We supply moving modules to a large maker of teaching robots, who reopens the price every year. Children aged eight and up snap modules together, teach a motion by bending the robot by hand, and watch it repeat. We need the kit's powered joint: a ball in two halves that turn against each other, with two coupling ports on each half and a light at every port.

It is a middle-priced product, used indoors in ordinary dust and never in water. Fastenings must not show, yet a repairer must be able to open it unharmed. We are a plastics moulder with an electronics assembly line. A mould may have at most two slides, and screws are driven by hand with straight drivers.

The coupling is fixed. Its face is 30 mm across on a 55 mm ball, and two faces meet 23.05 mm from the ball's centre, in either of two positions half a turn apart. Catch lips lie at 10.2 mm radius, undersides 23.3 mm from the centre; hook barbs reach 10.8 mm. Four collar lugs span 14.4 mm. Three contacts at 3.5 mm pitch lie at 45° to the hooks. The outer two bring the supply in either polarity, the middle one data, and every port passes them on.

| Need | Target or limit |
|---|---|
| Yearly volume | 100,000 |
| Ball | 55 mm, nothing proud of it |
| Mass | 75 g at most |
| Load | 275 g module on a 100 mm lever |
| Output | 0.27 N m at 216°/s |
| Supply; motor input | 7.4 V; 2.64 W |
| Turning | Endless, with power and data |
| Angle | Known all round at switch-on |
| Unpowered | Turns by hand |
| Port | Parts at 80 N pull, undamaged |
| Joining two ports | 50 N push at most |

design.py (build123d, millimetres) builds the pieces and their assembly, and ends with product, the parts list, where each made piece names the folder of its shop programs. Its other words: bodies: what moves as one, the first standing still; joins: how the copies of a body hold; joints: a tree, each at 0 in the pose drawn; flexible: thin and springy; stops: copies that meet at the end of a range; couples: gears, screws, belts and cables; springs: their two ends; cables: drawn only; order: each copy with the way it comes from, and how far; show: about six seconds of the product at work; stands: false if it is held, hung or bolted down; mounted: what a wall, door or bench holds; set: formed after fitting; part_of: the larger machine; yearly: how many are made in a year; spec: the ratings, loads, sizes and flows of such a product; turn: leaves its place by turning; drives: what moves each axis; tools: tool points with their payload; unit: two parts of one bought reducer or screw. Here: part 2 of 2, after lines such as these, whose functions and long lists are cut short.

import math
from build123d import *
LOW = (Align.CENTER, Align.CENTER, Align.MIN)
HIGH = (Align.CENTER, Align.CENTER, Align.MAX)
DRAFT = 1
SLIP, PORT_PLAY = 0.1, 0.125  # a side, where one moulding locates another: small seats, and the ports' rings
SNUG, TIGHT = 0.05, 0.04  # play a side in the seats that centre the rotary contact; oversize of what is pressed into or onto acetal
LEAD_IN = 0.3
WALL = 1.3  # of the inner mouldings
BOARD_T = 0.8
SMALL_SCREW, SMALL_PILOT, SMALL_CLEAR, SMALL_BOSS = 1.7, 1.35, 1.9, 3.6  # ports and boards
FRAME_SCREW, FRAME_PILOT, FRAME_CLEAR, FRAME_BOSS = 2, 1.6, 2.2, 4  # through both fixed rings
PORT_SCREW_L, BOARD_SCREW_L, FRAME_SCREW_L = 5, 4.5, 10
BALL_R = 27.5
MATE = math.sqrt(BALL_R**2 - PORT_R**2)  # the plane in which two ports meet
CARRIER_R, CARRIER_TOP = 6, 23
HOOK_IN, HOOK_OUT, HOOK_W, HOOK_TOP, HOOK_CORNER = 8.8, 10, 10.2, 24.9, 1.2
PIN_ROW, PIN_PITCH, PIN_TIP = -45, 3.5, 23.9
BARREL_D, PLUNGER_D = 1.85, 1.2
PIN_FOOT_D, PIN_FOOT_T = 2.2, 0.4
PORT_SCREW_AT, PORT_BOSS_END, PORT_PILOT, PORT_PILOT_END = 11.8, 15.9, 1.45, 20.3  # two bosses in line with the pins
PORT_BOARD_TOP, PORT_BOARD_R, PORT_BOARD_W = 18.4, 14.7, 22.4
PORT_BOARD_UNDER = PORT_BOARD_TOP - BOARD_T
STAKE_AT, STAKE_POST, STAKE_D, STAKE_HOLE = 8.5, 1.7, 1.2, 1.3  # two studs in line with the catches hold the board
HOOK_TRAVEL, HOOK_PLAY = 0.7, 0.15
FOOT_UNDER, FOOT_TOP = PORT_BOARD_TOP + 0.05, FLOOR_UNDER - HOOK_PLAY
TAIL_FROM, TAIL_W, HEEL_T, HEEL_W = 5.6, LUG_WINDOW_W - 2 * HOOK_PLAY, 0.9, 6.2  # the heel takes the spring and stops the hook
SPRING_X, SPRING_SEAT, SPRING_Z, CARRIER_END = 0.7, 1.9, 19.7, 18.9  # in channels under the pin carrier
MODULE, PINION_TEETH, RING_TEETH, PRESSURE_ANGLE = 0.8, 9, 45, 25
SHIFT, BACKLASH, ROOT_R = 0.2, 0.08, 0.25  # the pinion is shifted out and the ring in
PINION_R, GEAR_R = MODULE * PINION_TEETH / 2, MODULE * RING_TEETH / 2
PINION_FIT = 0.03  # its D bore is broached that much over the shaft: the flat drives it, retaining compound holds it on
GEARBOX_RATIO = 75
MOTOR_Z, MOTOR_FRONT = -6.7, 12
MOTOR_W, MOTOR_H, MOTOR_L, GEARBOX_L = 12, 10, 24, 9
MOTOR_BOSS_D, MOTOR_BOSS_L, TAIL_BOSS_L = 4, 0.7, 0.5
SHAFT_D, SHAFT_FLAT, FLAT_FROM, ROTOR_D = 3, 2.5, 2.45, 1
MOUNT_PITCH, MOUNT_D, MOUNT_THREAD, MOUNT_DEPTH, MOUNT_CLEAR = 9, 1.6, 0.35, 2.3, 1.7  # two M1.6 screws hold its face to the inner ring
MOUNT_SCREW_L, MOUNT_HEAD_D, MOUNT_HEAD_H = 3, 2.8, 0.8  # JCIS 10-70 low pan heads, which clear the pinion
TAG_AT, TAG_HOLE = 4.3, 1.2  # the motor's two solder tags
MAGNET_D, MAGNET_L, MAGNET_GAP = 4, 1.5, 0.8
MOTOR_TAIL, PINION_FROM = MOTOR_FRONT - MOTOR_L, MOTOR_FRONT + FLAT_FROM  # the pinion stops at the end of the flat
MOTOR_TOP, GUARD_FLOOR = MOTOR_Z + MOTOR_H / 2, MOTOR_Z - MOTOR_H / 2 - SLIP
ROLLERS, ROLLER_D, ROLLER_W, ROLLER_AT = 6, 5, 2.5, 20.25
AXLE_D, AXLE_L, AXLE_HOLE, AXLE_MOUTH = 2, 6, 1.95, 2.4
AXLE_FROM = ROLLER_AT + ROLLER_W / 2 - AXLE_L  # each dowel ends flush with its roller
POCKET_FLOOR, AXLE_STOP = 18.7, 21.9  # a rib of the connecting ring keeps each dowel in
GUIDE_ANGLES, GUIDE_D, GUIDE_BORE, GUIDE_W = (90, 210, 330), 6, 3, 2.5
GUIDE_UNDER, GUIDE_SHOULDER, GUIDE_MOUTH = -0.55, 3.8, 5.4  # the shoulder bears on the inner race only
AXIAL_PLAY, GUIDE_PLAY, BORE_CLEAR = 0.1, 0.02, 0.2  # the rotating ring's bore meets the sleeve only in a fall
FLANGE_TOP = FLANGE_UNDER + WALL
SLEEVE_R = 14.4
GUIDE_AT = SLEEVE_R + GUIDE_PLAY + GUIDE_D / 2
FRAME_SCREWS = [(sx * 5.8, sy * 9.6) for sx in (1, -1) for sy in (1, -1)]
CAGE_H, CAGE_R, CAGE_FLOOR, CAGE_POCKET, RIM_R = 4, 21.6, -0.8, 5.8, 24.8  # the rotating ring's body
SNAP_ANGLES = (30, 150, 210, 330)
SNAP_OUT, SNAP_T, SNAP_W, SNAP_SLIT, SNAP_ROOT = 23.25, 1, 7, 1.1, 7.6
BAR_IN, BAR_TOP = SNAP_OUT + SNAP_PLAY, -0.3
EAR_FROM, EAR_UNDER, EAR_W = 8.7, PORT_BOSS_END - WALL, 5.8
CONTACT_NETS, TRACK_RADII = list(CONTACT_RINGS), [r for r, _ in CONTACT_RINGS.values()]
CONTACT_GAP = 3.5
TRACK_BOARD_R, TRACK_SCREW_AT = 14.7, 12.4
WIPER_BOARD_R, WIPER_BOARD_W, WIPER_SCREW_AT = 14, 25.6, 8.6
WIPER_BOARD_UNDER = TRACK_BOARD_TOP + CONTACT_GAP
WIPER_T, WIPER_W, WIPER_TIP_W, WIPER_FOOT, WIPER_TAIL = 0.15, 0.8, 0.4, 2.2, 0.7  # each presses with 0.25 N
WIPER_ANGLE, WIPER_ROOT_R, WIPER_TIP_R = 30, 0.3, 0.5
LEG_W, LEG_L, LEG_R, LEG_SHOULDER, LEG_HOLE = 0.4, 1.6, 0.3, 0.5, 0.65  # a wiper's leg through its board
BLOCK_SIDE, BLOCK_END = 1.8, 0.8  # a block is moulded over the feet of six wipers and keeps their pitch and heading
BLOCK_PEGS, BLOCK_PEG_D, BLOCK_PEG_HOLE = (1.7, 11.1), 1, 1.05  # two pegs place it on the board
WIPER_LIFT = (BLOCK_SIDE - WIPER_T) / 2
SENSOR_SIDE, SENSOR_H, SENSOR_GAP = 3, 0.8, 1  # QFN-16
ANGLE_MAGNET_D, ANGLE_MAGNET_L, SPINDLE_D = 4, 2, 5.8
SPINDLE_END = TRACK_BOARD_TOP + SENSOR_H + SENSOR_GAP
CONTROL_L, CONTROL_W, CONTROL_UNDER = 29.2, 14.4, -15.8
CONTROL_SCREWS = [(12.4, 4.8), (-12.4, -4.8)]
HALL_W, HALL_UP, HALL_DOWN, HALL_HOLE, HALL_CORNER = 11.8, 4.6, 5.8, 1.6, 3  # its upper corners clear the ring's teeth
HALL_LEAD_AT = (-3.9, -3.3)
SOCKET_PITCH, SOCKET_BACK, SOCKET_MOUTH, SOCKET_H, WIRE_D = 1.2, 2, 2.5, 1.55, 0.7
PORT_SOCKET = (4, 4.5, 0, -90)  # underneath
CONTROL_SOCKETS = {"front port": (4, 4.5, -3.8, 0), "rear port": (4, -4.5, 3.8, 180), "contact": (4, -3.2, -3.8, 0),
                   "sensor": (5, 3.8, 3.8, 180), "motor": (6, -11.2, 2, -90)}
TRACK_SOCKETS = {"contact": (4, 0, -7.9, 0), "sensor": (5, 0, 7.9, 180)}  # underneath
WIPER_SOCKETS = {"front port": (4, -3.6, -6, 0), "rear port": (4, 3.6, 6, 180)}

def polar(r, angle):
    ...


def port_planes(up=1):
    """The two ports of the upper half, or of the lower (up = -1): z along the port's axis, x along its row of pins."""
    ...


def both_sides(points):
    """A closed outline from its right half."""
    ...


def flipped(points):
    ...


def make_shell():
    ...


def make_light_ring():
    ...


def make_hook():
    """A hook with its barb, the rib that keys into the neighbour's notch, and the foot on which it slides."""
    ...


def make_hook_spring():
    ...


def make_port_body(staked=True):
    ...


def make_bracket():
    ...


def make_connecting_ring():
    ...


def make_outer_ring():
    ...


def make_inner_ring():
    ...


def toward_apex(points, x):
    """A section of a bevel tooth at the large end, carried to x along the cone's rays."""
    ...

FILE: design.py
def rotating_ring_moulding():
    bore, rim, under = SLEEVE_R + BORE_CLEAR, GEAR_R + 0.1, -CAGE_H / 2
    tip, root = PINION_R - MODULE * (1 - SHIFT), PINION_R + MODULE * (1.1 + SHIFT)
    flank = math.tan(math.radians(PRESSURE_ANGLE))
    half_gap = (MODULE * (math.pi / 2 + 2 * SHIFT * flank) + BACKLASH) / 2
    section = both_sides([(half_gap + (PINION_R - z) * flank, z) for z in (tip - 0.2, root)])
    with BuildPart() as gap:
        for x in (bore - 0.3, rim + 0.05):
            with BuildSketch(Plane.YZ.offset(x)) as space:
                with Locations((0, MOTOR_Z)):
                    Polygon(*toward_apex(section, x), align=None)
                fillet(space.vertices().group_by(Axis.Y)[-1], ROOT_R * x / GEAR_R)
        loft(ruled=True)
    with BuildPart() as bar:
        with BuildSketch(Plane.XZ):
            Polygon((BAR_IN, CAGE_FLOOR), (RIM_R, CAGE_FLOOR), (RIM_R, BAR_TOP), (BAR_IN + LEAD_IN, BAR_TOP), (BAR_IN, BAR_TOP - LEAD_IN), align=None)
        extrude(amount=SNAP_W / 2 + SNAP_SLIT - SLIP, both=True)
        Cylinder(RIM_R, CAGE_H, mode=Mode.INTERSECT)
    with BuildPart() as post:
        with Locations((0, 0, CAGE_FLOOR)):
            Cylinder(GUIDE_SHOULDER / 2, GUIDE_UNDER - CAGE_FLOOR, align=LOW)
            Cylinder((GUIDE_BORE + TIGHT) / 2, GUIDE_UNDER + GUIDE_W - CAGE_FLOOR, align=LOW)
        chamfer(post.edges().group_by(Axis.Z)[-1], LEAD_IN)
    guides, snaps = [Rot(0, 0, angle) * Pos(GUIDE_AT, 0) for angle in GUIDE_ANGLES], [Rot(0, 0, angle) for angle in SNAP_ANGLES]
    with BuildPart() as ring:
        with BuildSketch(Plane.XZ):
            Polygon((bore - 0.06, MOTOR_Z + tip * bore / GEAR_R), (rim, MOTOR_Z + tip * rim / GEAR_R), (rim, under), (RIM_R, under), (RIM_R, CAGE_FLOOR),
                    (CAGE_R, CAGE_FLOOR), (CAGE_R, -under), (bore + LEAD_IN, -under), (bore, -under - LEAD_IN), align=None)
        revolve(axis=Axis.Z)
        with PolarLocations(0, RING_TEETH):
            add(gap.part, mode=Mode.SUBTRACT)

        # cored out between the rollers; three of the hollows open to the bore and have a post for a guide roller
        with BuildSketch(Plane.XY.offset(CAGE_FLOOR)) as cores:
            Circle(CAGE_R - 1.2)
            Circle(bore + 1.2, mode=Mode.SUBTRACT)
            with PolarLocations(ROLLER_AT, ROLLERS):
                Rectangle(2 * (ROLLER_AT - bore), AXLE_D + 2.2, mode=Mode.SUBTRACT)
                Rectangle(2 * (ROLLER_AT - POCKET_FLOOR + 1.1), CAGE_POCKET + 2.2, mode=Mode.SUBTRACT)
            fillet(cores.vertices(), 0.4)
            with Locations(*guides):
                Circle(GUIDE_D / 2 + LEAD_IN)
                Rectangle(GUIDE_D, GUIDE_MOUTH, align=(Align.MAX, Align.CENTER))
        extrude(amount=CAGE_H, mode=Mode.SUBTRACT)
        with Locations(*guides):
            add(post.part)

        # slots for the catches, and roller pockets, open to the side and to both faces, whose mouths take the connecting ring's keys
        with BuildSketch(Plane.XY.offset(under)):
            with Locations(*snaps):
                Rectangle(BAR_IN, SNAP_W + 4 * SLIP, align=(Align.MIN, Align.CENTER))
            Circle(CAGE_R, mode=Mode.SUBTRACT)
            with PolarLocations(POCKET_FLOOR, ROLLERS):
                Rectangle(10, CAGE_POCKET, align=(Align.MIN, Align.CENTER))
        extrude(amount=CAGE_H, mode=Mode.SUBTRACT)
        with Locations(*snaps):
            add(bar.part)
    return ring.part


def make_rotating_ring():
    moulding, point = rotating_ring_moulding(), 0.3 * AXLE_HOLE
    with BuildPart() as ring:
        add(moulding)
        # the axles' holes are drilled, so that all six lie at one height
        with Locations(*[place * Pos(0, 0, POCKET_FLOOR) for place in roller_places()]):
            CounterSinkHole(AXLE_HOLE / 2, AXLE_MOUTH / 2, POCKET_FLOOR - AXLE_FROM, 90)
            with Locations((0, 0, AXLE_FROM - POCKET_FLOOR)):
                Cone(0, AXLE_HOLE / 2, point, align=HIGH, mode=Mode.SUBTRACT)
    return ring.part


def roller_places():
    """z points outward along each roller's axle."""
    return [Rot(0, 0, k * 360 / ROLLERS) * Rot(0, 90, 0) for k in range(ROLLERS)]


def pinion_flank():
    """One flank of the pinion's tooth at the large end, from root to tip, as (radius, half angle)."""
    pressure = math.radians(PRESSURE_ANGLE)
    base, root, tip = PINION_R * math.cos(pressure), PINION_R - MODULE * (1.2 - SHIFT), PINION_R + MODULE * (0.9 + SHIFT)
    at_base = (math.pi / 2 + 2 * SHIFT * math.tan(pressure)) / PINION_TEETH + math.tan(pressure) - pressure
    flank = [(root, math.degrees(at_base))]
    for k in range(5):
        r = base + (tip - base) * k / 4
        roll = math.acos(base / r)
        flank.append((r, math.degrees(at_base - math.tan(roll) + roll)))
    return flank


def make_pinion(stock=0):
    """Built along z from the cone's apex, with a tooth and the bore's flat toward +y."""
    with BuildPart() as pinion:
        for z in (PINION_FROM, GEAR_R):
            with BuildSketch(Plane.XY.offset(z)):
                with BuildLine():
                    for k in range(PINION_TEETH):
                        at = 90 + k * 360 / PINION_TEETH
                        rise, fall, after = [toward_apex([polar(r, middle + side * half) for r, half in pinion_flank()], z)
                                             for middle, side in ((at, -1), (at, 1), (at + 360 / PINION_TEETH, -1))]
                        Line(rise[0], rise[1])
                        Spline(*rise[1:])
                        Line(rise[-1], fall[-1])
                        Spline(*fall[:0:-1])
                        Polyline(fall[1], fall[0], after[0])
                make_face()
        loft(ruled=True)
        with BuildSketch(Plane.XY.offset(PINION_FROM)):
            add(d_section(SHAFT_D + PINION_FIT - 2 * stock, SHAFT_FLAT + PINION_FIT - 2 * stock))
        extrude(amount=GEAR_R - PINION_FROM, mode=Mode.SUBTRACT)
        chamfer(pinion.faces().sort_by(Axis.Z)[0].inner_wires()[0].edges(), 0.2 + stock)
    return pinion.part


def d_section(d, across):
    """A round with a flat toward +y."""
    with BuildSketch() as section:
        Circle(d / 2)
        with Locations((0, across - d / 2)):
            Rectangle(d, d, align=(Align.CENTER, Align.MIN), mode=Mode.SUBTRACT)
    return section.sketch


# ---------------------------------------------------------------- boards and wipers

def make_port_board():
    with BuildPart() as board:
        with BuildSketch():
            Circle(PORT_BOARD_R)
            Rectangle(2 * BALL_R, PORT_BOARD_W, mode=Mode.INTERSECT)
            with PolarLocations(PORT_SCREW_AT + 3, 2):
                SlotCenterToCenter(6, SMALL_BOSS + 0.2, mode=Mode.SUBTRACT)
            with PolarLocations(STAKE_AT, 2, -PIN_ROW):
                Circle(STAKE_HOLE / 2, mode=Mode.SUBTRACT)
        extrude(amount=BOARD_T)
    return board.part


def make_control_board():
    with BuildPart() as board:
        with BuildSketch():
            RectangleRounded(CONTROL_L, CONTROL_W, 1)
            with Locations(*CONTROL_SCREWS):
                Circle(SMALL_CLEAR / 2, mode=Mode.SUBTRACT)
        extrude(amount=BOARD_T)
    return board.part


def make_track_board():
    with BuildPart() as board:
        with BuildSketch():
            Circle(TRACK_BOARD_R)
            with PolarLocations(TRACK_SCREW_AT, 2):
                Circle(SMALL_CLEAR / 2, mode=Mode.SUBTRACT)
        extrude(amount=BOARD_T)
    return board.part


def wiper_legs(side):
    """The holes of one row of wipers."""
    return [(-side * (wiper_arm()[1] + LEG_R + WIPER_T / 2), side * r) for r in TRACK_RADII]


def make_wiper_board():
    with BuildPart() as board:
        with BuildSketch():
            Circle(WIPER_BOARD_R)
            Rectangle(2 * BALL_R, WIPER_BOARD_W, mode=Mode.INTERSECT)
            Circle(SPINDLE_D / 2 + SNUG, mode=Mode.SUBTRACT)
            with PolarLocations(WIPER_SCREW_AT, 2):
                Circle(SMALL_CLEAR / 2, mode=Mode.SUBTRACT)
            with Locations(*wiper_legs(1), *wiper_legs(-1)):
                Circle(LEG_HOLE / 2, mode=Mode.SUBTRACT)
            with Locations(*[(side * (WIPER_FOOT / 2 - wiper_arm()[1]), side * y) for side in (1, -1) for y in BLOCK_PEGS]):
                Circle(BLOCK_PEG_HOLE / 2, mode=Mode.SUBTRACT)
        extrude(amount=BOARD_T)
    return board.part


def make_hall_board():
    with BuildPart() as board:
        with BuildSketch() as outline:
            with Locations((0, (HALL_UP - HALL_DOWN) / 2)):
                Rectangle(HALL_W, HALL_UP + HALL_DOWN)
            chamfer(outline.vertices().group_by(Axis.Y)[-1], HALL_CORNER)
            fillet(outline.vertices().group_by(Axis.Y)[0], 1)
            Circle(HALL_HOLE / 2, mode=Mode.SUBTRACT)
            with PolarLocations(TAG_AT, 2):
                Circle(TAG_HOLE / 2, mode=Mode.SUBTRACT)
        extrude(amount=BOARD_T)
    return board.part


def wiper_arm():
    """Length of the straight between the wiper's two bends, and how far its tip lies from the foot's end."""
    angle, bends = math.radians(WIPER_ANGLE), WIPER_ROOT_R + WIPER_TIP_R + WIPER_T
    arm = (CONTACT_GAP - WIPER_LIFT - WIPER_T - bends * (1 - math.cos(angle))) / math.sin(angle)
    return arm, WIPER_FOOT + arm * math.cos(angle) + bends * math.sin(angle)


def wiper_middle():
    """A wiper's middle line from the side: foot, root, arm, tip and tail, then the heel and the leg behind the foot."""
    with BuildLine():
        foot = Line((0, WIPER_T / 2), (WIPER_FOOT, WIPER_T / 2))
        root = JernArc(foot @ 1, foot % 1, WIPER_ROOT_R + WIPER_T / 2, WIPER_ANGLE)
        arm = PolarLine(root @ 1, wiper_arm()[0], WIPER_ANGLE)
        tip = JernArc(arm @ 1, arm % 1, WIPER_TIP_R + WIPER_T / 2, -2 * WIPER_ANGLE)
        tail = PolarLine(tip @ 1, WIPER_TAIL, -WIPER_ANGLE)
        heel = JernArc(foot @ 0, -(foot % 0), LEG_R + WIPER_T / 2, 90)
        leg = PolarLine(heel @ 1, LEG_L, -90)
    return [foot, root, arm, tip, tail, heel, leg]


def make_wiper():
    """The foot lies on z = 0 from x = 0, where the leg goes down through the board; the arm rises and narrows to its rounded tip."""
    middle = wiper_middle()
    root, arm = middle[1:3]
    with BuildPart() as wiper:
        with BuildSketch(Plane.XZ):
            trace(middle, WIPER_T)
        extrude(amount=WIPER_W / 2, both=True)
        with BuildSketch():
            half = [(-WIPER_FOOT, LEG_W / 2), (LEG_SHOULDER, LEG_W / 2), (LEG_SHOULDER, WIPER_W / 2), ((root @ 1).X, WIPER_W / 2),
                    ((arm @ 1).X, WIPER_TIP_W / 2), (2 * (arm @ 1).X, WIPER_TIP_W / 2)]
            Polygon(*flipped(half), *reversed(half), align=None)
        extrude(amount=2 * CONTACT_GAP, both=True, mode=Mode.INTERSECT)
    return wiper.part


def wiper_row():
    """Where the six wipers lie in their block, whose back is at z = 0."""
    return [Pos(0, -r, WIPER_LIFT) for r in TRACK_RADII]


def make_wiper_block():
    wiper, length = make_wiper(), BLOCK_PEGS[1] - BLOCK_PEGS[0] + 2 * BLOCK_END
    with BuildPart() as block:
        with BuildSketch(Plane.XY.offset(BLOCK_SIDE / 2)) as plan:
            with Locations((WIPER_FOOT / 2, -sum(BLOCK_PEGS) / 2)):
                RectangleRounded(BLOCK_SIDE, length, 0.4)
        for way in (1, -1):
            extrude(plan.sketch, amount=way * BLOCK_SIDE / 2, taper=DRAFT)
        with Locations(*[(WIPER_FOOT / 2, -y) for y in BLOCK_PEGS]):
            Cylinder(BLOCK_PEG_D / 2, BOARD_T, align=HIGH)
        chamfer(block.edges().group_by(Axis.Z)[0], 0.15)
        with Locations(*wiper_row()):
            add(wiper, mode=Mode.SUBTRACT)
    return block.part


# ---------------------------------------------------------------- bought parts

def make_gearmotor():
    """Along z, the gearbox's face at z = 0."""
    with BuildPart() as motor:
        with BuildSketch():
            RectangleRounded(MOTOR_W, MOTOR_H, 0.4)
        extrude(amount=-GEARBOX_L)
        with Locations((0, 0, -2.7), (0, 0, -6.3)):  # open between the gearbox's three plates
            with GridLocations(0, MOTOR_H, 1, 2):
                Box(MOTOR_W - 4.5, 2, 2.6, mode=Mode.SUBTRACT)
        with BuildSketch(Plane.XY.offset(-GEARBOX_L)):
            Circle(MOTOR_W / 2)
            Rectangle(MOTOR_W, MOTOR_H, mode=Mode.INTERSECT)
        extrude(amount=GEARBOX_L - MOTOR_L)
        with Locations((0, 0, MOTOR_BOSS_L)):
            Cylinder(MOTOR_BOSS_D / 2, MOTOR_L + MOTOR_BOSS_L + TAIL_BOSS_L, align=HIGH)
        with Locations((0, 0, -MOTOR_L)):
            with PolarLocations(TAG_AT, 2):
                Box(0.3, TAG_HOLE - 0.1, TAIL_BOSS_L + BOARD_T + 0.4, align=HIGH)
        with PolarLocations(MOUNT_PITCH / 2, 2):
            Cylinder(MOUNT_D / 2, MOUNT_DEPTH, align=HIGH, mode=Mode.SUBTRACT)
        Cylinder(SHAFT_D / 2 + 0.02, 2 * GEARBOX_L - 2, mode=Mode.SUBTRACT)
        Cylinder(ROTOR_D / 2 + 0.02, 2 * MOTOR_L, align=HIGH, mode=Mode.SUBTRACT)
    return motor.part


def make_motor_shaft():
    with BuildPart() as shaft:
        with Locations((0, 0, GEAR_R - MOTOR_FRONT)):
            Cylinder(SHAFT_D / 2, GEAR_R - MOTOR_FRONT + GEARBOX_L - 1.05, align=HIGH)
        chamfer(shaft.edges().group_by(Axis.Z)[-1], 0.2)
        with Locations((0, SHAFT_FLAT - SHAFT_D / 2, FLAT_FROM)):
            Box(SHAFT_D, 1, GEAR_R, align=(Align.CENTER, Align.MIN, Align.MIN), mode=Mode.SUBTRACT)
    return shaft.part


def make_motor_rotor():
    with BuildPart() as rotor:
        with Locations((0, 0, 1 - GEARBOX_L)):
            Cylinder(ROTOR_D / 2, MOTOR_L - GEARBOX_L + 1 + TAIL_BOSS_L + BOARD_T + MAGNET_GAP + MAGNET_L, align=HIGH)
    return rotor.part


def tube(outside, bore, length, edge):
    with BuildPart() as part:
        Cylinder(outside / 2, length)
        if edge:
            chamfer(part.edges().filter_by(GeomType.CIRCLE), edge)
        if bore:
            Hole(bore / 2)
    return part.part


def make_magnet():
    return tube(MAGNET_D, ROTOR_D + 0.03, MAGNET_L, 0.1)


def make_roller_race():
    return tube(ROLLER_D, 3.3, ROLLER_W, 0.1)


def make_roller_hub():
    return tube(3.26, AXLE_D - 0.006, ROLLER_W, 0)


def make_guide_race():
    return tube(GUIDE_D, 4.3, GUIDE_W, 0.1)


def make_guide_hub():
    return tube(4.26, GUIDE_BORE, GUIDE_W, 0)


def make_axle():
    with BuildPart() as axle:
        Cylinder(AXLE_D / 2, AXLE_L, align=LOW)
        chamfer(axle.edges().filter_by(GeomType.CIRCLE), 0.2)
    return axle.part


def make_spring_pin():
    with BuildPart() as pin:
        Cylinder(PIN_FOOT_D / 2, PIN_FOOT_T, align=LOW)
        Cylinder(BARREL_D / 2, CARRIER_TOP - PORT_BOARD_TOP, align=LOW)
        fillet(pin.edges().filter_by(GeomType.CIRCLE).sort_by(Axis.Z)[-1], 0.25)
        Cylinder(PLUNGER_D / 2, PIN_TIP - PORT_BOARD_TOP, align=LOW)
        fillet(pin.edges().filter_by(GeomType.CIRCLE).sort_by(Axis.Z)[-1], 0.12)
    return pin.part


def make_sensor():
    with BuildPart() as sensor:
        Box(SENSOR_SIDE, SENSOR_SIDE, SENSOR_H, align=LOW)
    return sensor.part


def make_angle_magnet():
    return tube(ANGLE_MAGNET_D, 0, ANGLE_MAGNET_L, 0.1)


def plug_outline(ways, grip=0):
    """A plug seen from above. The nose, where its wires leave, keys it in the socket, whose sides grip it."""
    with BuildSketch() as outline:
        with Locations((0, -0.2)):
            Rectangle(SOCKET_PITCH * ways + 0.6 - grip, 3.2)
        Rectangle(SOCKET_PITCH * ways - 0.4, SOCKET_MOUTH, align=(Align.CENTER, Align.MAX))
    return outline.sketch


def make_socket(ways):
    with BuildPart() as socket:
        with Locations((0, (SOCKET_BACK - SOCKET_MOUTH) / 2, 0)):
            Box(SOCKET_PITCH * ways + 1.8, SOCKET_BACK + SOCKET_MOUTH, SOCKET_H - 0.15, align=LOW)
        with BuildSketch(Plane.XY.offset(0.3)):
            add(plug_outline(ways, grip=0.04))
        extrude(amount=SOCKET_H, mode=Mode.SUBTRACT)
    return socket.part


def make_plug(ways):
    with BuildPart() as plug:
        with BuildSketch(Plane.XY.offset(0.3)):
            add(plug_outline(ways))
        extrude(amount=SOCKET_H - 0.3)
    return plug.part


def make_screw(d, length):
    """Pan head with a cross recess, for plastics."""
    head_r, head_h = 0.95 * d, 0.83 * d
    with BuildPart() as screw:
        with BuildSketch(Plane.XZ):
            with BuildLine():
                Polyline((0.65 * d, head_h), (0, head_h), (0, -length), (0.1 * d, -length), (d / 2, 0.8 * d - length), (d / 2, 0), (head_r, 0), (head_r, 0.48 * d))
                RadiusArc((head_r, 0.48 * d), (0.65 * d, head_h), -0.5 * d)
            make_face()
        revolve(axis=Axis.Z)
        with BuildSketch(Plane.XY.offset(head_h)):
            with PolarLocations(0, 2, 0, 180):
                Rectangle(d, 0.22 * d)
        extrude(amount=-0.45 * d, mode=Mode.SUBTRACT)
    return screw.part


def make_motor_screw():
    with BuildPart() as screw:
        Cylinder(MOUNT_HEAD_D / 2, MOUNT_HEAD_H, align=LOW)
        fillet(screw.edges().group_by(Axis.Z)[-1], 0.3)
        Cylinder(MOUNT_D / 2, MOUNT_SCREW_L, align=HIGH)
        chamfer(screw.edges().group_by(Axis.Z)[0], 0.2)
        with BuildSketch(Plane.XY.offset(MOUNT_HEAD_H)):
            with PolarLocations(0, 2, 0, 180):
                Rectangle(MOUNT_D, 0.22 * MOUNT_D)
        extrude(amount=-0.6, mode=Mode.SUBTRACT)
    return screw.part


# ---------------------------------------------------------------- places

CENTRE = Pos(0, 0, BALL_R)
HALVES = [CENTRE * Rot(0, 180, 0), CENTRE]
PORTS = [CENTRE * plane.location for up in (-1, 1) for plane in port_planes(up)]  # A front, A rear, B front, B rear
MOTOR_AXIS = CENTRE * Pos(0, 0, MOTOR_Z) * Plane.YZ.location
MOTOR = MOTOR_AXIS * Pos(0, 0, MOTOR_FRONT)
HALL_BOARD = MOTOR_AXIS * Pos(0, 0, MOTOR_TAIL - TAIL_BOSS_L) * Rot(0, 180, 0)
PORT_BOARDS = [port * Pos(0, 0, PORT_BOARD_UNDER) for port in PORTS]
HOOKS = [port * Rot(0, 0, turn - PIN_ROW) for port in PORTS for turn in (0, 180)]  # y points outward
CONTROL_BOARD = CENTRE * Pos(0, 0, CONTROL_UNDER)
TRACK_BOARD = CENTRE * Pos(0, 0, FLANGE_TOP)
WIPER_BOARD = CENTRE * Pos(0, 0, WIPER_BOARD_UNDER)
ROLLER_AXES = [CENTRE * place for place in roller_places()]
GUIDES = [CENTRE * Rot(0, 0, angle) * Pos(GUIDE_AT, 0, GUIDE_UNDER + GUIDE_W / 2) for angle in GUIDE_ANGLES]
UNDERNEATH = Rot(180, 0, 0)
WIPER_BLOCKS = [WIPER_BOARD * Rot(0, 0, turn) * Pos(-wiper_arm()[1], 0, 0) * UNDERNEATH for turn in (0, 180)]


def on_board(board, socket, underneath=False):
    ways, x, y, turn = socket
    return ways, board * Pos(x, y, 0 if underneath else BOARD_T) * Rot(0, 0, turn) * Rot(0, 180 * underneath, 0)


SOCKETS = {**{f"port {k + 1}": on_board(board, PORT_SOCKET, True) for k, board in enumerate(PORT_BOARDS)},
           **{f"control {name}": on_board(CONTROL_BOARD, socket) for name, socket in CONTROL_SOCKETS.items()},
           **{f"track {name}": on_board(TRACK_BOARD, socket, True) for name, socket in TRACK_SOCKETS.items()},
           **{f"wiper {name}": on_board(WIPER_BOARD, socket) for name, socket in WIPER_SOCKETS.items()}}

if __name__ == "__main__":
    shell, light_ring, port_body, port_board, spring_pin = make_shell(), make_light_ring(), make_port_body(), make_port_board(), make_spring_pin()
    hook, hook_spring = make_hook(), make_hook_spring()
    roller_race, roller_hub, axle = make_roller_race(), make_roller_hub(), make_axle()
    guide_race, guide_hub, wiper, wiper_block = make_guide_race(), make_guide_hub(), make_wiper(), make_wiper_block()
    port_screw, board_screw = make_screw(SMALL_SCREW, PORT_SCREW_L), make_screw(SMALL_SCREW, BOARD_SCREW_L)
    frame_screw, motor_screw = make_screw(FRAME_SCREW, FRAME_SCREW_L), make_motor_screw()
    socket_4, socket_5, plug_4, plug_5 = make_socket(4), make_socket(5), make_plug(4), make_plug(5)
    assembly = Compound(children=[
        *[half * shell for half in HALVES],  # Shell
        *[port * light_ring for port in PORTS],  # Light ring
        *[port * Rot(0, 0, -PIN_ROW) * port_body for port in PORTS],  # Port body
        *[place * hook for place in HOOKS],  # Hook
        *[place * Pos(SPRING_X, SPRING_SEAT, SPRING_Z) * Rot(-90, 0, 0) * hook_spring for place in HOOKS],  # Hook spring
        *[place * port_board for place in PORT_BOARDS],  # Port board
        *[port * Pos(k * PIN_PITCH, 0, PORT_BOARD_TOP) * spring_pin for port in PORTS for k in (-1, 0, 1)],  # Spring pin
        *[port * Pos(side * PORT_SCREW_AT, 0, EAR_UNDER) * UNDERNEATH * port_screw for port in PORTS for side in (1, -1)],  # Port screw
        CENTRE * make_bracket(),  # Bracket-1
        CONTROL_BOARD * make_control_board(),  # Control board-1
        CENTRE * make_outer_ring(),  # Outer ring-1
        MOTOR * make_gearmotor(),  # Gearmotor-1
        MOTOR * make_motor_shaft(),  # Motor shaft-1
        MOTOR * make_motor_rotor(),  # Motor rotor-1
        *[MOTOR * Pos(side * MOUNT_PITCH / 2, 0, WALL) * motor_screw for side in (1, -1)],  # Motor screw
        MOTOR_AXIS * make_pinion(),  # Bevel pinion-1
        HALL_BOARD * make_hall_board(),  # Hall board-1
        HALL_BOARD * Pos(0, 0, BOARD_T + MAGNET_GAP + MAGNET_L / 2) * make_magnet(),  # Speed magnet-1
        CENTRE * make_rotating_ring(),  # Rotating ring-1
        *[place * Pos(0, 0, AXLE_FROM) * axle for place in ROLLER_AXES],  # Roller axle
        *[place * Pos(0, 0, ROLLER_AT) * roller_hub for place in ROLLER_AXES],  # Roller inner race
        *[place * Pos(0, 0, ROLLER_AT) * roller_race for place in ROLLER_AXES],  # Roller outer race
        *[place * guide_hub for place in GUIDES],  # Guide inner race
        *[place * guide_race for place in GUIDES],  # Guide outer race
        CENTRE * make_inner_ring(),  # Inner ring-1
        *[CENTRE * Pos(x, y, MOTOR_TOP + WALL) * frame_screw for x, y in FRAME_SCREWS],  # Frame screw
        TRACK_BOARD * make_track_board(),  # Track board-1
        TRACK_BOARD * Pos(0, 0, BOARD_T) * make_sensor(),  # Angle sensor-1
        CENTRE * make_connecting_ring(),  # Connecting ring-1
        CENTRE * Pos(0, 0, SPINDLE_END + ANGLE_MAGNET_L / 2) * make_angle_magnet(),  # Angle magnet-1
        WIPER_BOARD * make_wiper_board(),  # Wiper board-1
        *[place * wiper_block for place in WIPER_BLOCKS],  # Wiper block

        *[place * seat * wiper for place in WIPER_BLOCKS for seat in wiper_row()],  # Wiper
        *[CONTROL_BOARD * Pos(x, y, BOARD_T) * board_screw for x, y in CONTROL_SCREWS],  # Board screw
        *[TRACK_BOARD * Pos(side * TRACK_SCREW_AT, 0, BOARD_T) * board_screw for side in (1, -1)],  # Board screw
        *[WIPER_BOARD * Pos(side * WIPER_SCREW_AT, 0, 0) * UNDERNEATH * board_screw for side in (1, -1)],  # Board screw
        *[place * socket_4 for ways, place in SOCKETS.values() if ways == 4],  # Socket 4-way
        *[place * socket_5 for ways, place in SOCKETS.values() if ways == 5],  # Socket 5-way
        SOCKETS["control motor"][1] * make_socket(6),  # Socket 6-way-1
        *[place * plug_4 for ways, place in SOCKETS.values() if ways == 4],  # Plug 4-way
        *[place * plug_5 for ways, place in SOCKETS.values() if ways == 5],  # Plug 5-way
        SOCKETS["control motor"][1] * make_plug(6),  # Plug 6-way-1
    ])


def copies(name, *numbers):
    return [f"{name}-{n}" for n in numbers]


def connector(key, part):
    """The name of the socket or plug at that place."""
    ways = SOCKETS[key][0]
    return f"{part} {ways}-way-{[k for k in SOCKETS if SOCKETS[k][0] == ways].index(key) + 1}"


def axis_of(place, sign=1):
    return [round(sign * v, 6) for v in Plane(place).z_dir]


def spot(place):
    return [round(v, 4) for v in place.position]


def lead_end(key, sign):
    """Where the wires leave a plug (sign 1) or enter it (-1), and their direction."""
    place = SOCKETS[key][1] * Pos(0, -SOCKET_MOUTH, SOCKET_H / 2 + 0.15)
    return spot(place), [round(-sign * v, 6) for v in Plane(place).y_dir]


def lead(body, *way):
    return {"d": WIRE_D, "finish": "black rubber", "through": [[body, *([round(v, 3) for v in part] for part in point)] for point in way]}


def slack(side, *way):
    """Points on a lead's way about the ball's centre, each with its heading; turned half round for the front (side -1)."""
    return [([side * x, side * y, BALL_R + z], [side * u, side * v, w]) for (x, y, z), (u, v, w) in way]


def track_lead(name, side):
    """From under the track board, in a loop that lets the board be lifted and unplugged, down past the guard to the control board."""
    x = side * CONTROL_SOCKETS[name][1]
    loop = slack(side, ((1.65, 12.6, 1.55), (1, 0, -0.9)), ((3.3, 10.3, 0.05), (0, -1, 0)), ((3.3, 5, 0.15), (0, -1, 0)), ((0.9, 2.6, 0.15), (-1, 0, 0)),
                 ((-1.5, 5, 0.15), (0, 1, 0)), ((-1.5, 7.8, 0.15), (0, 1, 0)), ((-1.5, 10.3, -2.3), (0, 0, -1)), ((0.6, 9.6, -7), (0.6, -0.15, -1)),
                 ((x - 0.6, 8.85, GUARD_FLOOR), (0.4, 0, -1)))
    return lead("half A", lead_end(f"track {name}", 1), *loop, lead_end(f"control {name}", -1))


def control_lead(k, name, side):
    """From a port of half A down past the control board's edge, round a loop above the pole and up again.
    It is 45 long, so that the board is plugged above the shell's rim."""
    loop = slack(side, ((-3.6, 11.7, -11.9), (-1, -0.15, -0.15)), ((-6.4, 9.7, -14), (-0.15, -1, -1)), ((-6.6, 7.7, -16.2), (0, -1, -1)),
                 ((-6.2, 3.2, -20.3), (0.4, -0.6, -0.8)), ((-1, 1.6, -22.6), (1, 0, 0)), ((4, 3, -20.4), (0.2, 0.7, 0.7)), ((0.4, 5.8, -18.2), (-0.9, 0.6, 0.6)),
                 ((-2, 7.8, -16.2), (-0.5, 0.6, 0.6)), ((-3.4, 8.4, -14.6), (-1, 0, 0.6)))
    return lead("half A", lead_end(f"port {k}", 1), *loop, lead_end(f"control {name}", -1))


def wiper_lead(k, name, side):
    """From a port of half B, in a loop under the pole that lets the wiper board be plugged before it goes in."""
    loop = slack(side, ((5.8, 8.6, 14.8), (0, -1, 1)), ((2.6, 6, 17.3), (-1, 0, 0)), ((-0.6, 8.2, 15), (0, 0.7, -0.8)), ((1.6, 10.9, 11.6), (1, 0.1, -0.7)))
    return lead("half B", lead_end(f"port {k}", 1), *loop, lead_end(f"wiper {name}", -1))


def motor_lead():
    """From the Hall board, in a loop behind the motor that lets it be plugged before the drive goes in."""
    loop = slack(1, ((-18.5, -1.5, -9.4), (0, -1, 0)), ((-18.7, -7, -9.6), (0, -1, 0)), ((-18.7, -9.3, -11.9), (0, 0, -1)), ((-18.5, -7, -14.2), (0, 1, 0)),
                 ((-17.6, -1.3, -14.1), (0.1, 1, 0)))
    return lead("half A", (spot(HALL_BOARD * Pos(*HALL_LEAD_AT, BOARD_T)), BACKWARD), *loop, lead_end("control motor", -1))


def put(names, way=None, travel=None):
    step = {"put": [names] if isinstance(names, str) else names}
    return {**step, "from": way, "travel": travel} if way else step


def port_steps(k):
    """Port k, built aside: hooks, springs and light ring go in from behind, and the board closes them in and is staked."""
    out, back, key = axis_of(PORTS[k - 1]), axis_of(PORTS[k - 1], -1), f"port {k}"
    board = [put(f"Port board-{k}"), put(copies("Spring pin", 3 * k - 2, 3 * k - 1, 3 * k), out, 10),
             put(connector(key, "Socket"), back, 10), put(connector(key, "Plug"), back, 10)]
    return [{"group": key, "steps": [put(f"Port body-{k}"), put(copies("Hook", 2 * k - 1, 2 * k), back, 15),
                                     put(copies("Hook spring", 2 * k - 1, 2 * k), back, 15), put(f"Light ring-{k}", back, 15),
                                     {"group": f"port board {k}", "steps": board}, put(f"@port board {k}", back, 15)]},
            put(f"@{key}", out, 25), put(copies("Port screw", 2 * k - 1, 2 * k), back, 35)]


def roller_steps(k):
    """A roller is pressed on its dowel first, and the dowel then to the floor of its hole: the roller stays clear of the pocket."""
    out = axis_of(ROLLER_AXES[k - 1])
    return [{"group": f"roller {k}", "steps": [put(f"Roller axle-{k}"), put([f"Roller inner race-{k}", f"Roller outer race-{k}"], out, 8)]},
            put(f"@roller {k}", out, 15)]


def wiper_steps(k):
    """A feeder lays six wipers in the mould of block k; from then on they are one part, which a machine sets on the board."""
    wipers = copies("Wiper", *ALL_WIPERS[(k - 1) * len(TRACK_RADII):k * len(TRACK_RADII)])
    return [{"group": f"wiper block {k}", "steps": [put(wipers), put(f"Wiper block-{k}", UP, 10)]}, put(f"@wiper block {k}", DOWN, 10)]


def half_of(hook):
    return "half A" if hook <= len(HOOKS) // 2 else "half B"


def on(board):
    return [key for key in SOCKETS if key.startswith(board)]


UP, DOWN, FORWARD, BACKWARD = [0, 0, 1], [0, 0, -1], [1, 0, 0], [-1, 0, 0]
ALL_ROLLERS, ALL_WIPERS, ALL_HOOKS = range(1, ROLLERS + 1), range(1, 2 * len(TRACK_RADII) + 1), range(1, len(HOOKS) + 1)
ALL_GUIDES = range(1, len(GUIDES) + 1)
GEARMOTOR = (f"N20 DC gear motor 7.4 V 2.64 W, {GEARBOX_RATIO}:1 metal spur gearbox, 60 N mm at 180 rpm and 0.43 A, 1.6 A stall, "
             f"shaft cut to {GEAR_R - MOTOR_FRONT} mm, with rear shaft")
ROLLER, GUIDE = "ball bearing MR52ZZ 2 x 5 x 2.5", "ball bearing MR63ZZ 3 x 6 x 2.5"
MOTOR_CENTRE = [0, 0, BALL_R + MOTOR_Z]

product = {
    "name": "Spherical servo joint for a modular robot",
    "yearly": 100000,
    "pieces": {
        "Shell": {"folder": "shell", "material": "PC-ABS", "finish": "#f4f4f4 plastic"},
        "Light ring": {"folder": "light_ring", "material": "PC", "finish": "#ffffff plastic"},
        "Port body": {"folder": "port_body", "material": "PA6-GF30", "finish": "#bcbcbc plastic", "set": True},
        "Hook": {"folder": "hook", "material": "acetal (POM)", "finish": "#bcbcbc plastic"},
        "Hook spring": {"folder": "hook_spring", "material": "spring steel", "finish": "blackened steel"},
        "Bracket": {"folder": "bracket", "material": "PA6-GF30", "finish": "black plastic"},
        "Connecting ring": {"folder": "connecting_ring", "material": "PA6-GF30", "finish": "black plastic"},
        "Outer ring": {"folder": "outer_ring", "material": "PA6-GF30", "finish": "dark grey plastic"},
        "Inner ring": {"folder": "inner_ring", "material": "PA6-GF30", "finish": "dark grey plastic"},
        "Rotating ring": {"folder": "rotating_ring", "material": "acetal (POM)", "finish": "#ece8dc plastic"},
        "Bevel pinion": {"folder": "bevel_pinion", "material": "zinc", "finish": "zinc"},
        "Wiper": {"folder": "wiper", "material": "phosphor bronze", "finish": "gold", "flexible": True},
        "Wiper block": {"folder": "wiper_block", "material": "PBT-GF30", "finish": "black plastic"},
        "Port board": {"folder": "port_board", "material": "FR4", "finish": "black plastic"},
        "Control board": {"folder": "control_board", "material": "FR4", "finish": "green plastic"},
        "Track board": {"folder": "track_board", "material": "FR4", "finish": "green plastic"},
        "Wiper board": {"folder": "wiper_board", "material": "FR4", "finish": "green plastic"},
        "Hall board": {"folder": "hall_board", "material": "FR4", "finish": "green plastic"},
        "Gearmotor": {"bought": GEARMOTOR, "material": "steel", "finish": "zinc steel", "grams": 9.5,
                      "threads": [{"male": False, "d": MOUNT_D, "pitch": MOUNT_THREAD, "from": [x, 0, 0], "to": [x, 0, -MOUNT_DEPTH]}
                                  for x in (MOUNT_PITCH / 2, -MOUNT_PITCH / 2)]},
        "Motor shaft": {"bought": GEARMOTOR, "material": "steel", "finish": "steel", "grams": 0.7},
        "Motor rotor": {"bought": GEARMOTOR, "material": "steel", "finish": "steel", "grams": 0.12},
        "Angle magnet": {"bought": f"disc magnet {ANGLE_MAGNET_D} x {ANGLE_MAGNET_L}, NdFeB N35H, magnetised across", "material": "steel", "finish": "nickel", "grams": 0.19},
        "Speed magnet": {"bought": "ring magnet 4 x 1 x 1.5, bonded NdFeB, 4 poles", "material": "steel", "finish": "blackened steel", "grams": 0.1},
        "Roller inner race": {"bought": ROLLER, "material": "steel", "finish": "steel", "grams": 0.07},
        "Roller outer race": {"bought": ROLLER, "material": "steel", "finish": "steel", "grams": 0.13},
        "Roller axle": {"bought": f"ISO2338 {AXLE_D}x{AXLE_L}"},
        "Guide inner race": {"bought": GUIDE, "material": "steel", "finish": "steel", "grams": 0.1},
        "Guide outer race": {"bought": GUIDE, "material": "steel", "finish": "steel", "grams": 0.17},
        "Angle sensor": {"bought": "magnetic angle sensor chip MT6701QT, 360 degrees, 3.3 V, analogue output", "material": "plastic", "finish": "black plastic",
                         "grams": 0.02},
        "Spring pin": {"bought": "spring contact pin 1.85 x 5.5, 1.2 mm stroke, 3 A, gilt, surface mount", "material": "brass", "finish": "gold", "grams": 0.08},
        "Socket 4-way": {"bought": "Molex Pico-EZmate socket 78171-0004, 2 A", "material": "plastic", "finish": "#e6dcc0 plastic", "grams": 0.06},
        "Socket 5-way": {"bought": "Molex Pico-EZmate socket 78171-0005, 2 A", "material": "plastic", "finish": "#e6dcc0 plastic", "grams": 0.07},
        "Socket 6-way": {"bought": "Molex Pico-EZmate socket 78171-5006, 2 A", "material": "plastic", "finish": "#e6dcc0 plastic", "grams": 0.08},
        "Plug 4-way": {"bought": "Molex Pico-EZmate plug 78172-0004, 2 A", "material": "plastic", "finish": "black plastic", "grams": 0.05},
        "Plug 5-way": {"bought": "Molex Pico-EZmate plug 78172-0005, 2 A", "material": "plastic", "finish": "black plastic", "grams": 0.06},
        "Plug 6-way": {"bought": "Molex Pico-EZmate plug 78172-5006, 2 A", "material": "plastic", "finish": "black plastic", "grams": 0.07},
        "Motor screw": {"bought": f"precision pan head screw JCIS 10-70 type 3, M{MOUNT_D} x {MOUNT_SCREW_L}, with locking patch", "material": "steel",
                        "finish": "blackened steel", "grams": 0.07,
                        "threads": [{"male": True, "d": MOUNT_D, "pitch": MOUNT_THREAD, "from": [0, 0, 0], "to": [0, 0, -MOUNT_SCREW_L]}]},
        "Port screw": {"bought": f"TAPPING {SMALL_SCREW}x{PORT_SCREW_L}"},
        "Board screw": {"bought": f"TAPPING {SMALL_SCREW}x{BOARD_SCREW_L}"},
        "Frame screw": {"bought": f"TAPPING {FRAME_SCREW}x{FRAME_SCREW_L}"},
    },
    "bodies": {
        "half A": ["Shell-1", "Bracket-1", "Outer ring-1", "Inner ring-1", "Gearmotor-1"],
        "half B": ["Shell-2", "Connecting ring-1", "Rotating ring-1", "Wiper board-1", "Angle magnet-1", *copies("Wiper block", 1, 2),
                   *copies("Light ring", 3, 4), *copies("Port body", 3, 4), *copies("Port board", 3, 4), *copies("Spring pin", *range(7, 13)),
                   *copies("Hook spring", 5, 6, 7, 8), *copies("Port screw", 5, 6, 7, 8), *copies("Board screw", 5, 6), *copies("Wiper", *ALL_WIPERS),
                   *copies("Roller axle", *ALL_ROLLERS), *copies("Roller inner race", *ALL_ROLLERS), *copies("Guide inner race", *ALL_GUIDES),
                   *[connector(key, part) for key in ("port 3", "port 4", *on("wiper")) for part in ("Socket", "Plug")]],
        "pinion": ["Motor shaft-1", "Bevel pinion-1"],
        "rotor": ["Motor rotor-1", "Speed magnet-1"],
        **{f"roller {k}": [f"Roller outer race-{k}"] for k in ALL_ROLLERS},
        **{f"guide {k}": [f"Guide outer race-{k}"] for k in ALL_GUIDES},
        **{f"hook {k}": [f"Hook-{k}"] for k in ALL_HOOKS},
    },
    "joins": [
        ["Connecting ring-1", "Rotating ring-1", "snap"],
        ["Bevel pinion-1", "Motor shaft-1", "glue"],
        ["Speed magnet-1", "Motor rotor-1", "glue"],
        ["Angle magnet-1", "Connecting ring-1", "glue"],
        ["Hall board-1", "Gearmotor-1", "solder"],
        ["Angle sensor-1", "Track board-1", "solder"],
        *[[f"Roller axle-{k}", part, "press"] for k in ALL_ROLLERS for part in ("Rotating ring-1", f"Roller inner race-{k}")],
        *[[f"Guide inner race-{k}", "Rotating ring-1", "press"] for k in ALL_GUIDES],
        *[[f"Port body-{k}", f"Port board-{k}", "stake"] for k in (1, 2, 3, 4)],
        *[[f"Wiper block-{(k - 1) // len(TRACK_RADII) + 1}", f"Wiper-{k}", "overmould"] for k in ALL_WIPERS],
        *[[f"Spring pin-{k + 1}", f"Port board-{k // 3 + 1}", "solder"] for k in range(12)],
        *[[f"Wiper-{k}", "Wiper board-1", "solder"] for k in ALL_WIPERS],
        *[[connector(f"port {k}", "Socket"), f"Port board-{k}", "solder"] for k in (1, 2, 3, 4)],
        *[[connector(key, "Socket"), f"{board.title()} board-1", "solder"] for board in ("control", "track", "wiper") for key in on(board)],
        *[[connector(key, "Plug"), connector(key, "Socket"), "press"] for key in SOCKETS],
    ],
    "joints": [
        {"name": "turn", "type": "hinge", "on": "half A", "moves": "half B", "at": spot(CENTRE), "axis": UP},
        {"name": "pinion", "type": "hinge", "on": "half A", "moves": "pinion", "at": MOTOR_CENTRE, "axis": FORWARD},
        {"name": "rotor", "type": "hinge", "on": "half A", "moves": "rotor", "at": MOTOR_CENTRE, "axis": FORWARD},
        *[{"name": f"roller {k}", "type": "hinge", "on": "half B", "moves": f"roller {k}", "at": spot(place * Pos(0, 0, ROLLER_AT)), "axis": axis_of(place)}
          for k, place in zip(ALL_ROLLERS, ROLLER_AXES)],
        *[{"name": f"guide {k}", "type": "hinge", "on": "half B", "moves": f"guide {k}", "at": spot(place), "axis": UP} for k, place in zip(ALL_GUIDES, GUIDES)],
        *[{"name": f"hook {k}", "type": "slide", "on": half_of(k), "moves": f"hook {k}", "at": spot(place * Pos(0, HOOK_IN, FOOT_TOP)),
           "axis": axis_of(place * Rot(90, 0, 0)), "range": [0, HOOK_TRAVEL]} for k, place in zip(ALL_HOOKS, HOOKS)],
    ],
    # a hook's heel rests on two posts; at the other end, which only a finger takes it to, it meets the pin carrier
    "stops": [{"joint": f"hook {k}", "at": 0, "between": [f"Hook-{k}", f"Port body-{(k + 1) // 2}"]} for k in ALL_HOOKS],
    "springs": [{"copy": f"Hook spring-{k}", "from": [half_of(k), spot(place * Pos(SPRING_X, SPRING_SEAT, SPRING_Z))],
                 "to": [f"hook {k}", spot(place * Pos(SPRING_X, TAIL_FROM, SPRING_Z))]} for k, place in zip(ALL_HOOKS, HOOKS)],
    "couples": [
        {"follows": "pinion", "drive": "turn", "ratio": -RING_TEETH / PINION_TEETH, "between": ["Bevel pinion-1", "Rotating ring-1"]},
        {"follows": "rotor", "drive": "pinion", "ratio": GEARBOX_RATIO, "between": ["Motor rotor-1", "Motor shaft-1"], "unit": True},
    ],
    # The motor has 4.6 ohm and 2.97 N mm/A, and idles on 0.06 A. At 13500 rpm and 0.43 A it takes 6.2 V of the 6.6, which is 2.64 W.
    # Its gearbox, at 73%, gives 60 N mm; the greased bevel and the rollers pass on 92% of five times that: 0.27 N m at 36 rpm.
    # The peak is the driver's 0.9 A limit. Lost motion is 0.9 degrees before the gearbox's own. There is no brake, and a hand can turn the joint.
    "drives": [{"joint": "turn", "by": ["Gearmotor-1", "Motor shaft-1"], "rated": 0.27, "peak": 0.6, "speed": 216, "brake": False}],
    # the load is the kit's 275 g controller, on a port of half B
    "tools": [{"on": "Port body-3", "at": spot(PORTS[2] * Pos(0, 0, MATE)), "payload_kg": 0.275}],
    # Rails: RAIL_A and RAIL_B, 7.4 V of either polarity and 2 A, come from the controller module's pack through the outer pins of any port
    #   and run to all four ports, each of which has a 2 A resettable fuse. VM, 6.6 V and 0.9 A, is behind the control board's Schottky bridge,
    #   with a 9 V suppressor for what the motor feeds back; +3V3, 50 mA, is behind its regulator.
    # Motor: DRV8231A on the control board, by the motor lead and the Hall board. Speed sensor: Hall switch to a counter input, by the motor lead.
    # Motor temperature: a thermistor against the motor's end cap to an analogue input, by the motor lead; the current is cut back from 70 C.
    # Angle sensor: to an analogue input, by the sensor lead. Ports of half A: a data line and a light output each, by their own leads.
    # Lights: each output switches a transistor on its port board, whose six LEDs take 28 mA from the rails.
    # Ports of half B: by their leads to the wiper board, over the rotary contact, and down the contact lead (rails, data) and the sensor lead (lights).
    # There is no brake, fan or stop button: the controller module cuts the rails. No lead crosses the joint.
    "cables": [
        control_lead(1, "front port", -1),
        control_lead(2, "rear port", 1),
        wiper_lead(3, "front port", -1),
        wiper_lead(4, "rear port", 1),
        track_lead("contact", -1),
        track_lead("sensor", 1),
        motor_lead(),
    ],
    "order": [
        put("Shell-1"), put("Bracket-1", UP, 30), *port_steps(1), *port_steps(2),
        # four leads are plugged while the board is in the hand; the two for the track board then stand upright
        {"group": "control", "steps": [put("Control board-1"), put([connector(key, "Socket") for key in on("control")], UP, 10),
                                       put([connector(key, "Plug") for key in on("control") if key != "control motor"], UP, 10)]},
        put("@control", UP, 30), put(copies("Board screw", 1, 2), UP, 30),
        # the drive is built on the inner ring; the pinion goes on under the first roller's empty pocket, and teeth and tracks are greased
        {"group": "drive", "steps": [
            put("Inner ring-1"),
            {"group": "turntable", "steps": [put("Rotating ring-1"), *[step for k in ALL_ROLLERS[1:] for step in roller_steps(k)],
                                             *[put([f"Guide inner race-{k}", f"Guide outer race-{k}"], UP, 10) for k in ALL_GUIDES]]},
            put("@turntable", DOWN, 20),
            {"group": "motor", "steps": [put(["Gearmotor-1", "Motor shaft-1", "Motor rotor-1"]), put("Hall board-1", BACKWARD, 10),
                                         put("Speed magnet-1", BACKWARD, 10)]},
            put("@motor", DOWN, 20), put(copies("Motor screw", 1, 2), FORWARD, 20), put("Bevel pinion-1", FORWARD, 20), *roller_steps(1),
            put("Outer ring-1", DOWN, 20)]},
        # with the drive held over the shell, its lead is plugged, and the two standing plugs pass straight up through its slots
        put(connector("control motor", "Plug"), UP, 30), put("@drive", UP, 30), put(copies("Frame screw", 1, 2, 3, 4), UP, 25),
        {"group": "tracks", "steps": [put("Track board-1"), put("Angle sensor-1", UP, 10),
                                      put([connector(key, "Socket") for key in on("track")], DOWN, 10),
                                      put([connector(key, "Plug") for key in on("track")], DOWN, 10)]},
        put("@tracks", UP, 20), put(copies("Board screw", 3, 4), UP, 20),
        {"group": "upper half", "steps": [
            put("Shell-2"), put("Connecting ring-1", DOWN, 30), *port_steps(3), *port_steps(4), put("Angle magnet-1", DOWN, 25),
            {"group": "wipers", "steps": [put("Wiper board-1"), *wiper_steps(1), *wiper_steps(2),
                                          put([connector(key, "Socket") for key in on("wiper")], UP, 10),
                                          put([connector(key, "Plug") for key in on("wiper")], UP, 10)]},
            put("@wipers", DOWN, 25), put(copies("Board screw", 5, 6), DOWN, 25)]},
        # the rings get a film of contact grease; half B goes on either way round, and the zero angle is stored afterwards
        put("@upper half", UP, 30),
    ],
    "show": [{"move": {f"hook {k}": HOOK_TRAVEL for k in ALL_HOOKS}, "seconds": 0.3}, {"move": {f"hook {k}": 0 for k in ALL_HOOKS}, "seconds": 0.1},
             {"light": True, "seconds": 0.5}, {"move": {"turn": 90}, "seconds": 1}, {"move": {"turn": -90}, "seconds": 1.4},
             {"move": {"turn": 360}, "seconds": 2.8, "steady": True}],
    "stands": False,
    "mounted": ["Port body-1"],
    "part_of": "modular robot",
    "spec": {"size": [2 * BALL_R] * 3, "grams": 65, "volts": 7.4, "watts": 2.64,
             "loads": [{"joint": "turn", "newton_metres": 0.27},
                       {"on": "Port body-3", "newtons": 80, "way": axis_of(PORTS[2]), "at": spot(PORTS[2] * Pos(0, 0, MATE))}]},
}
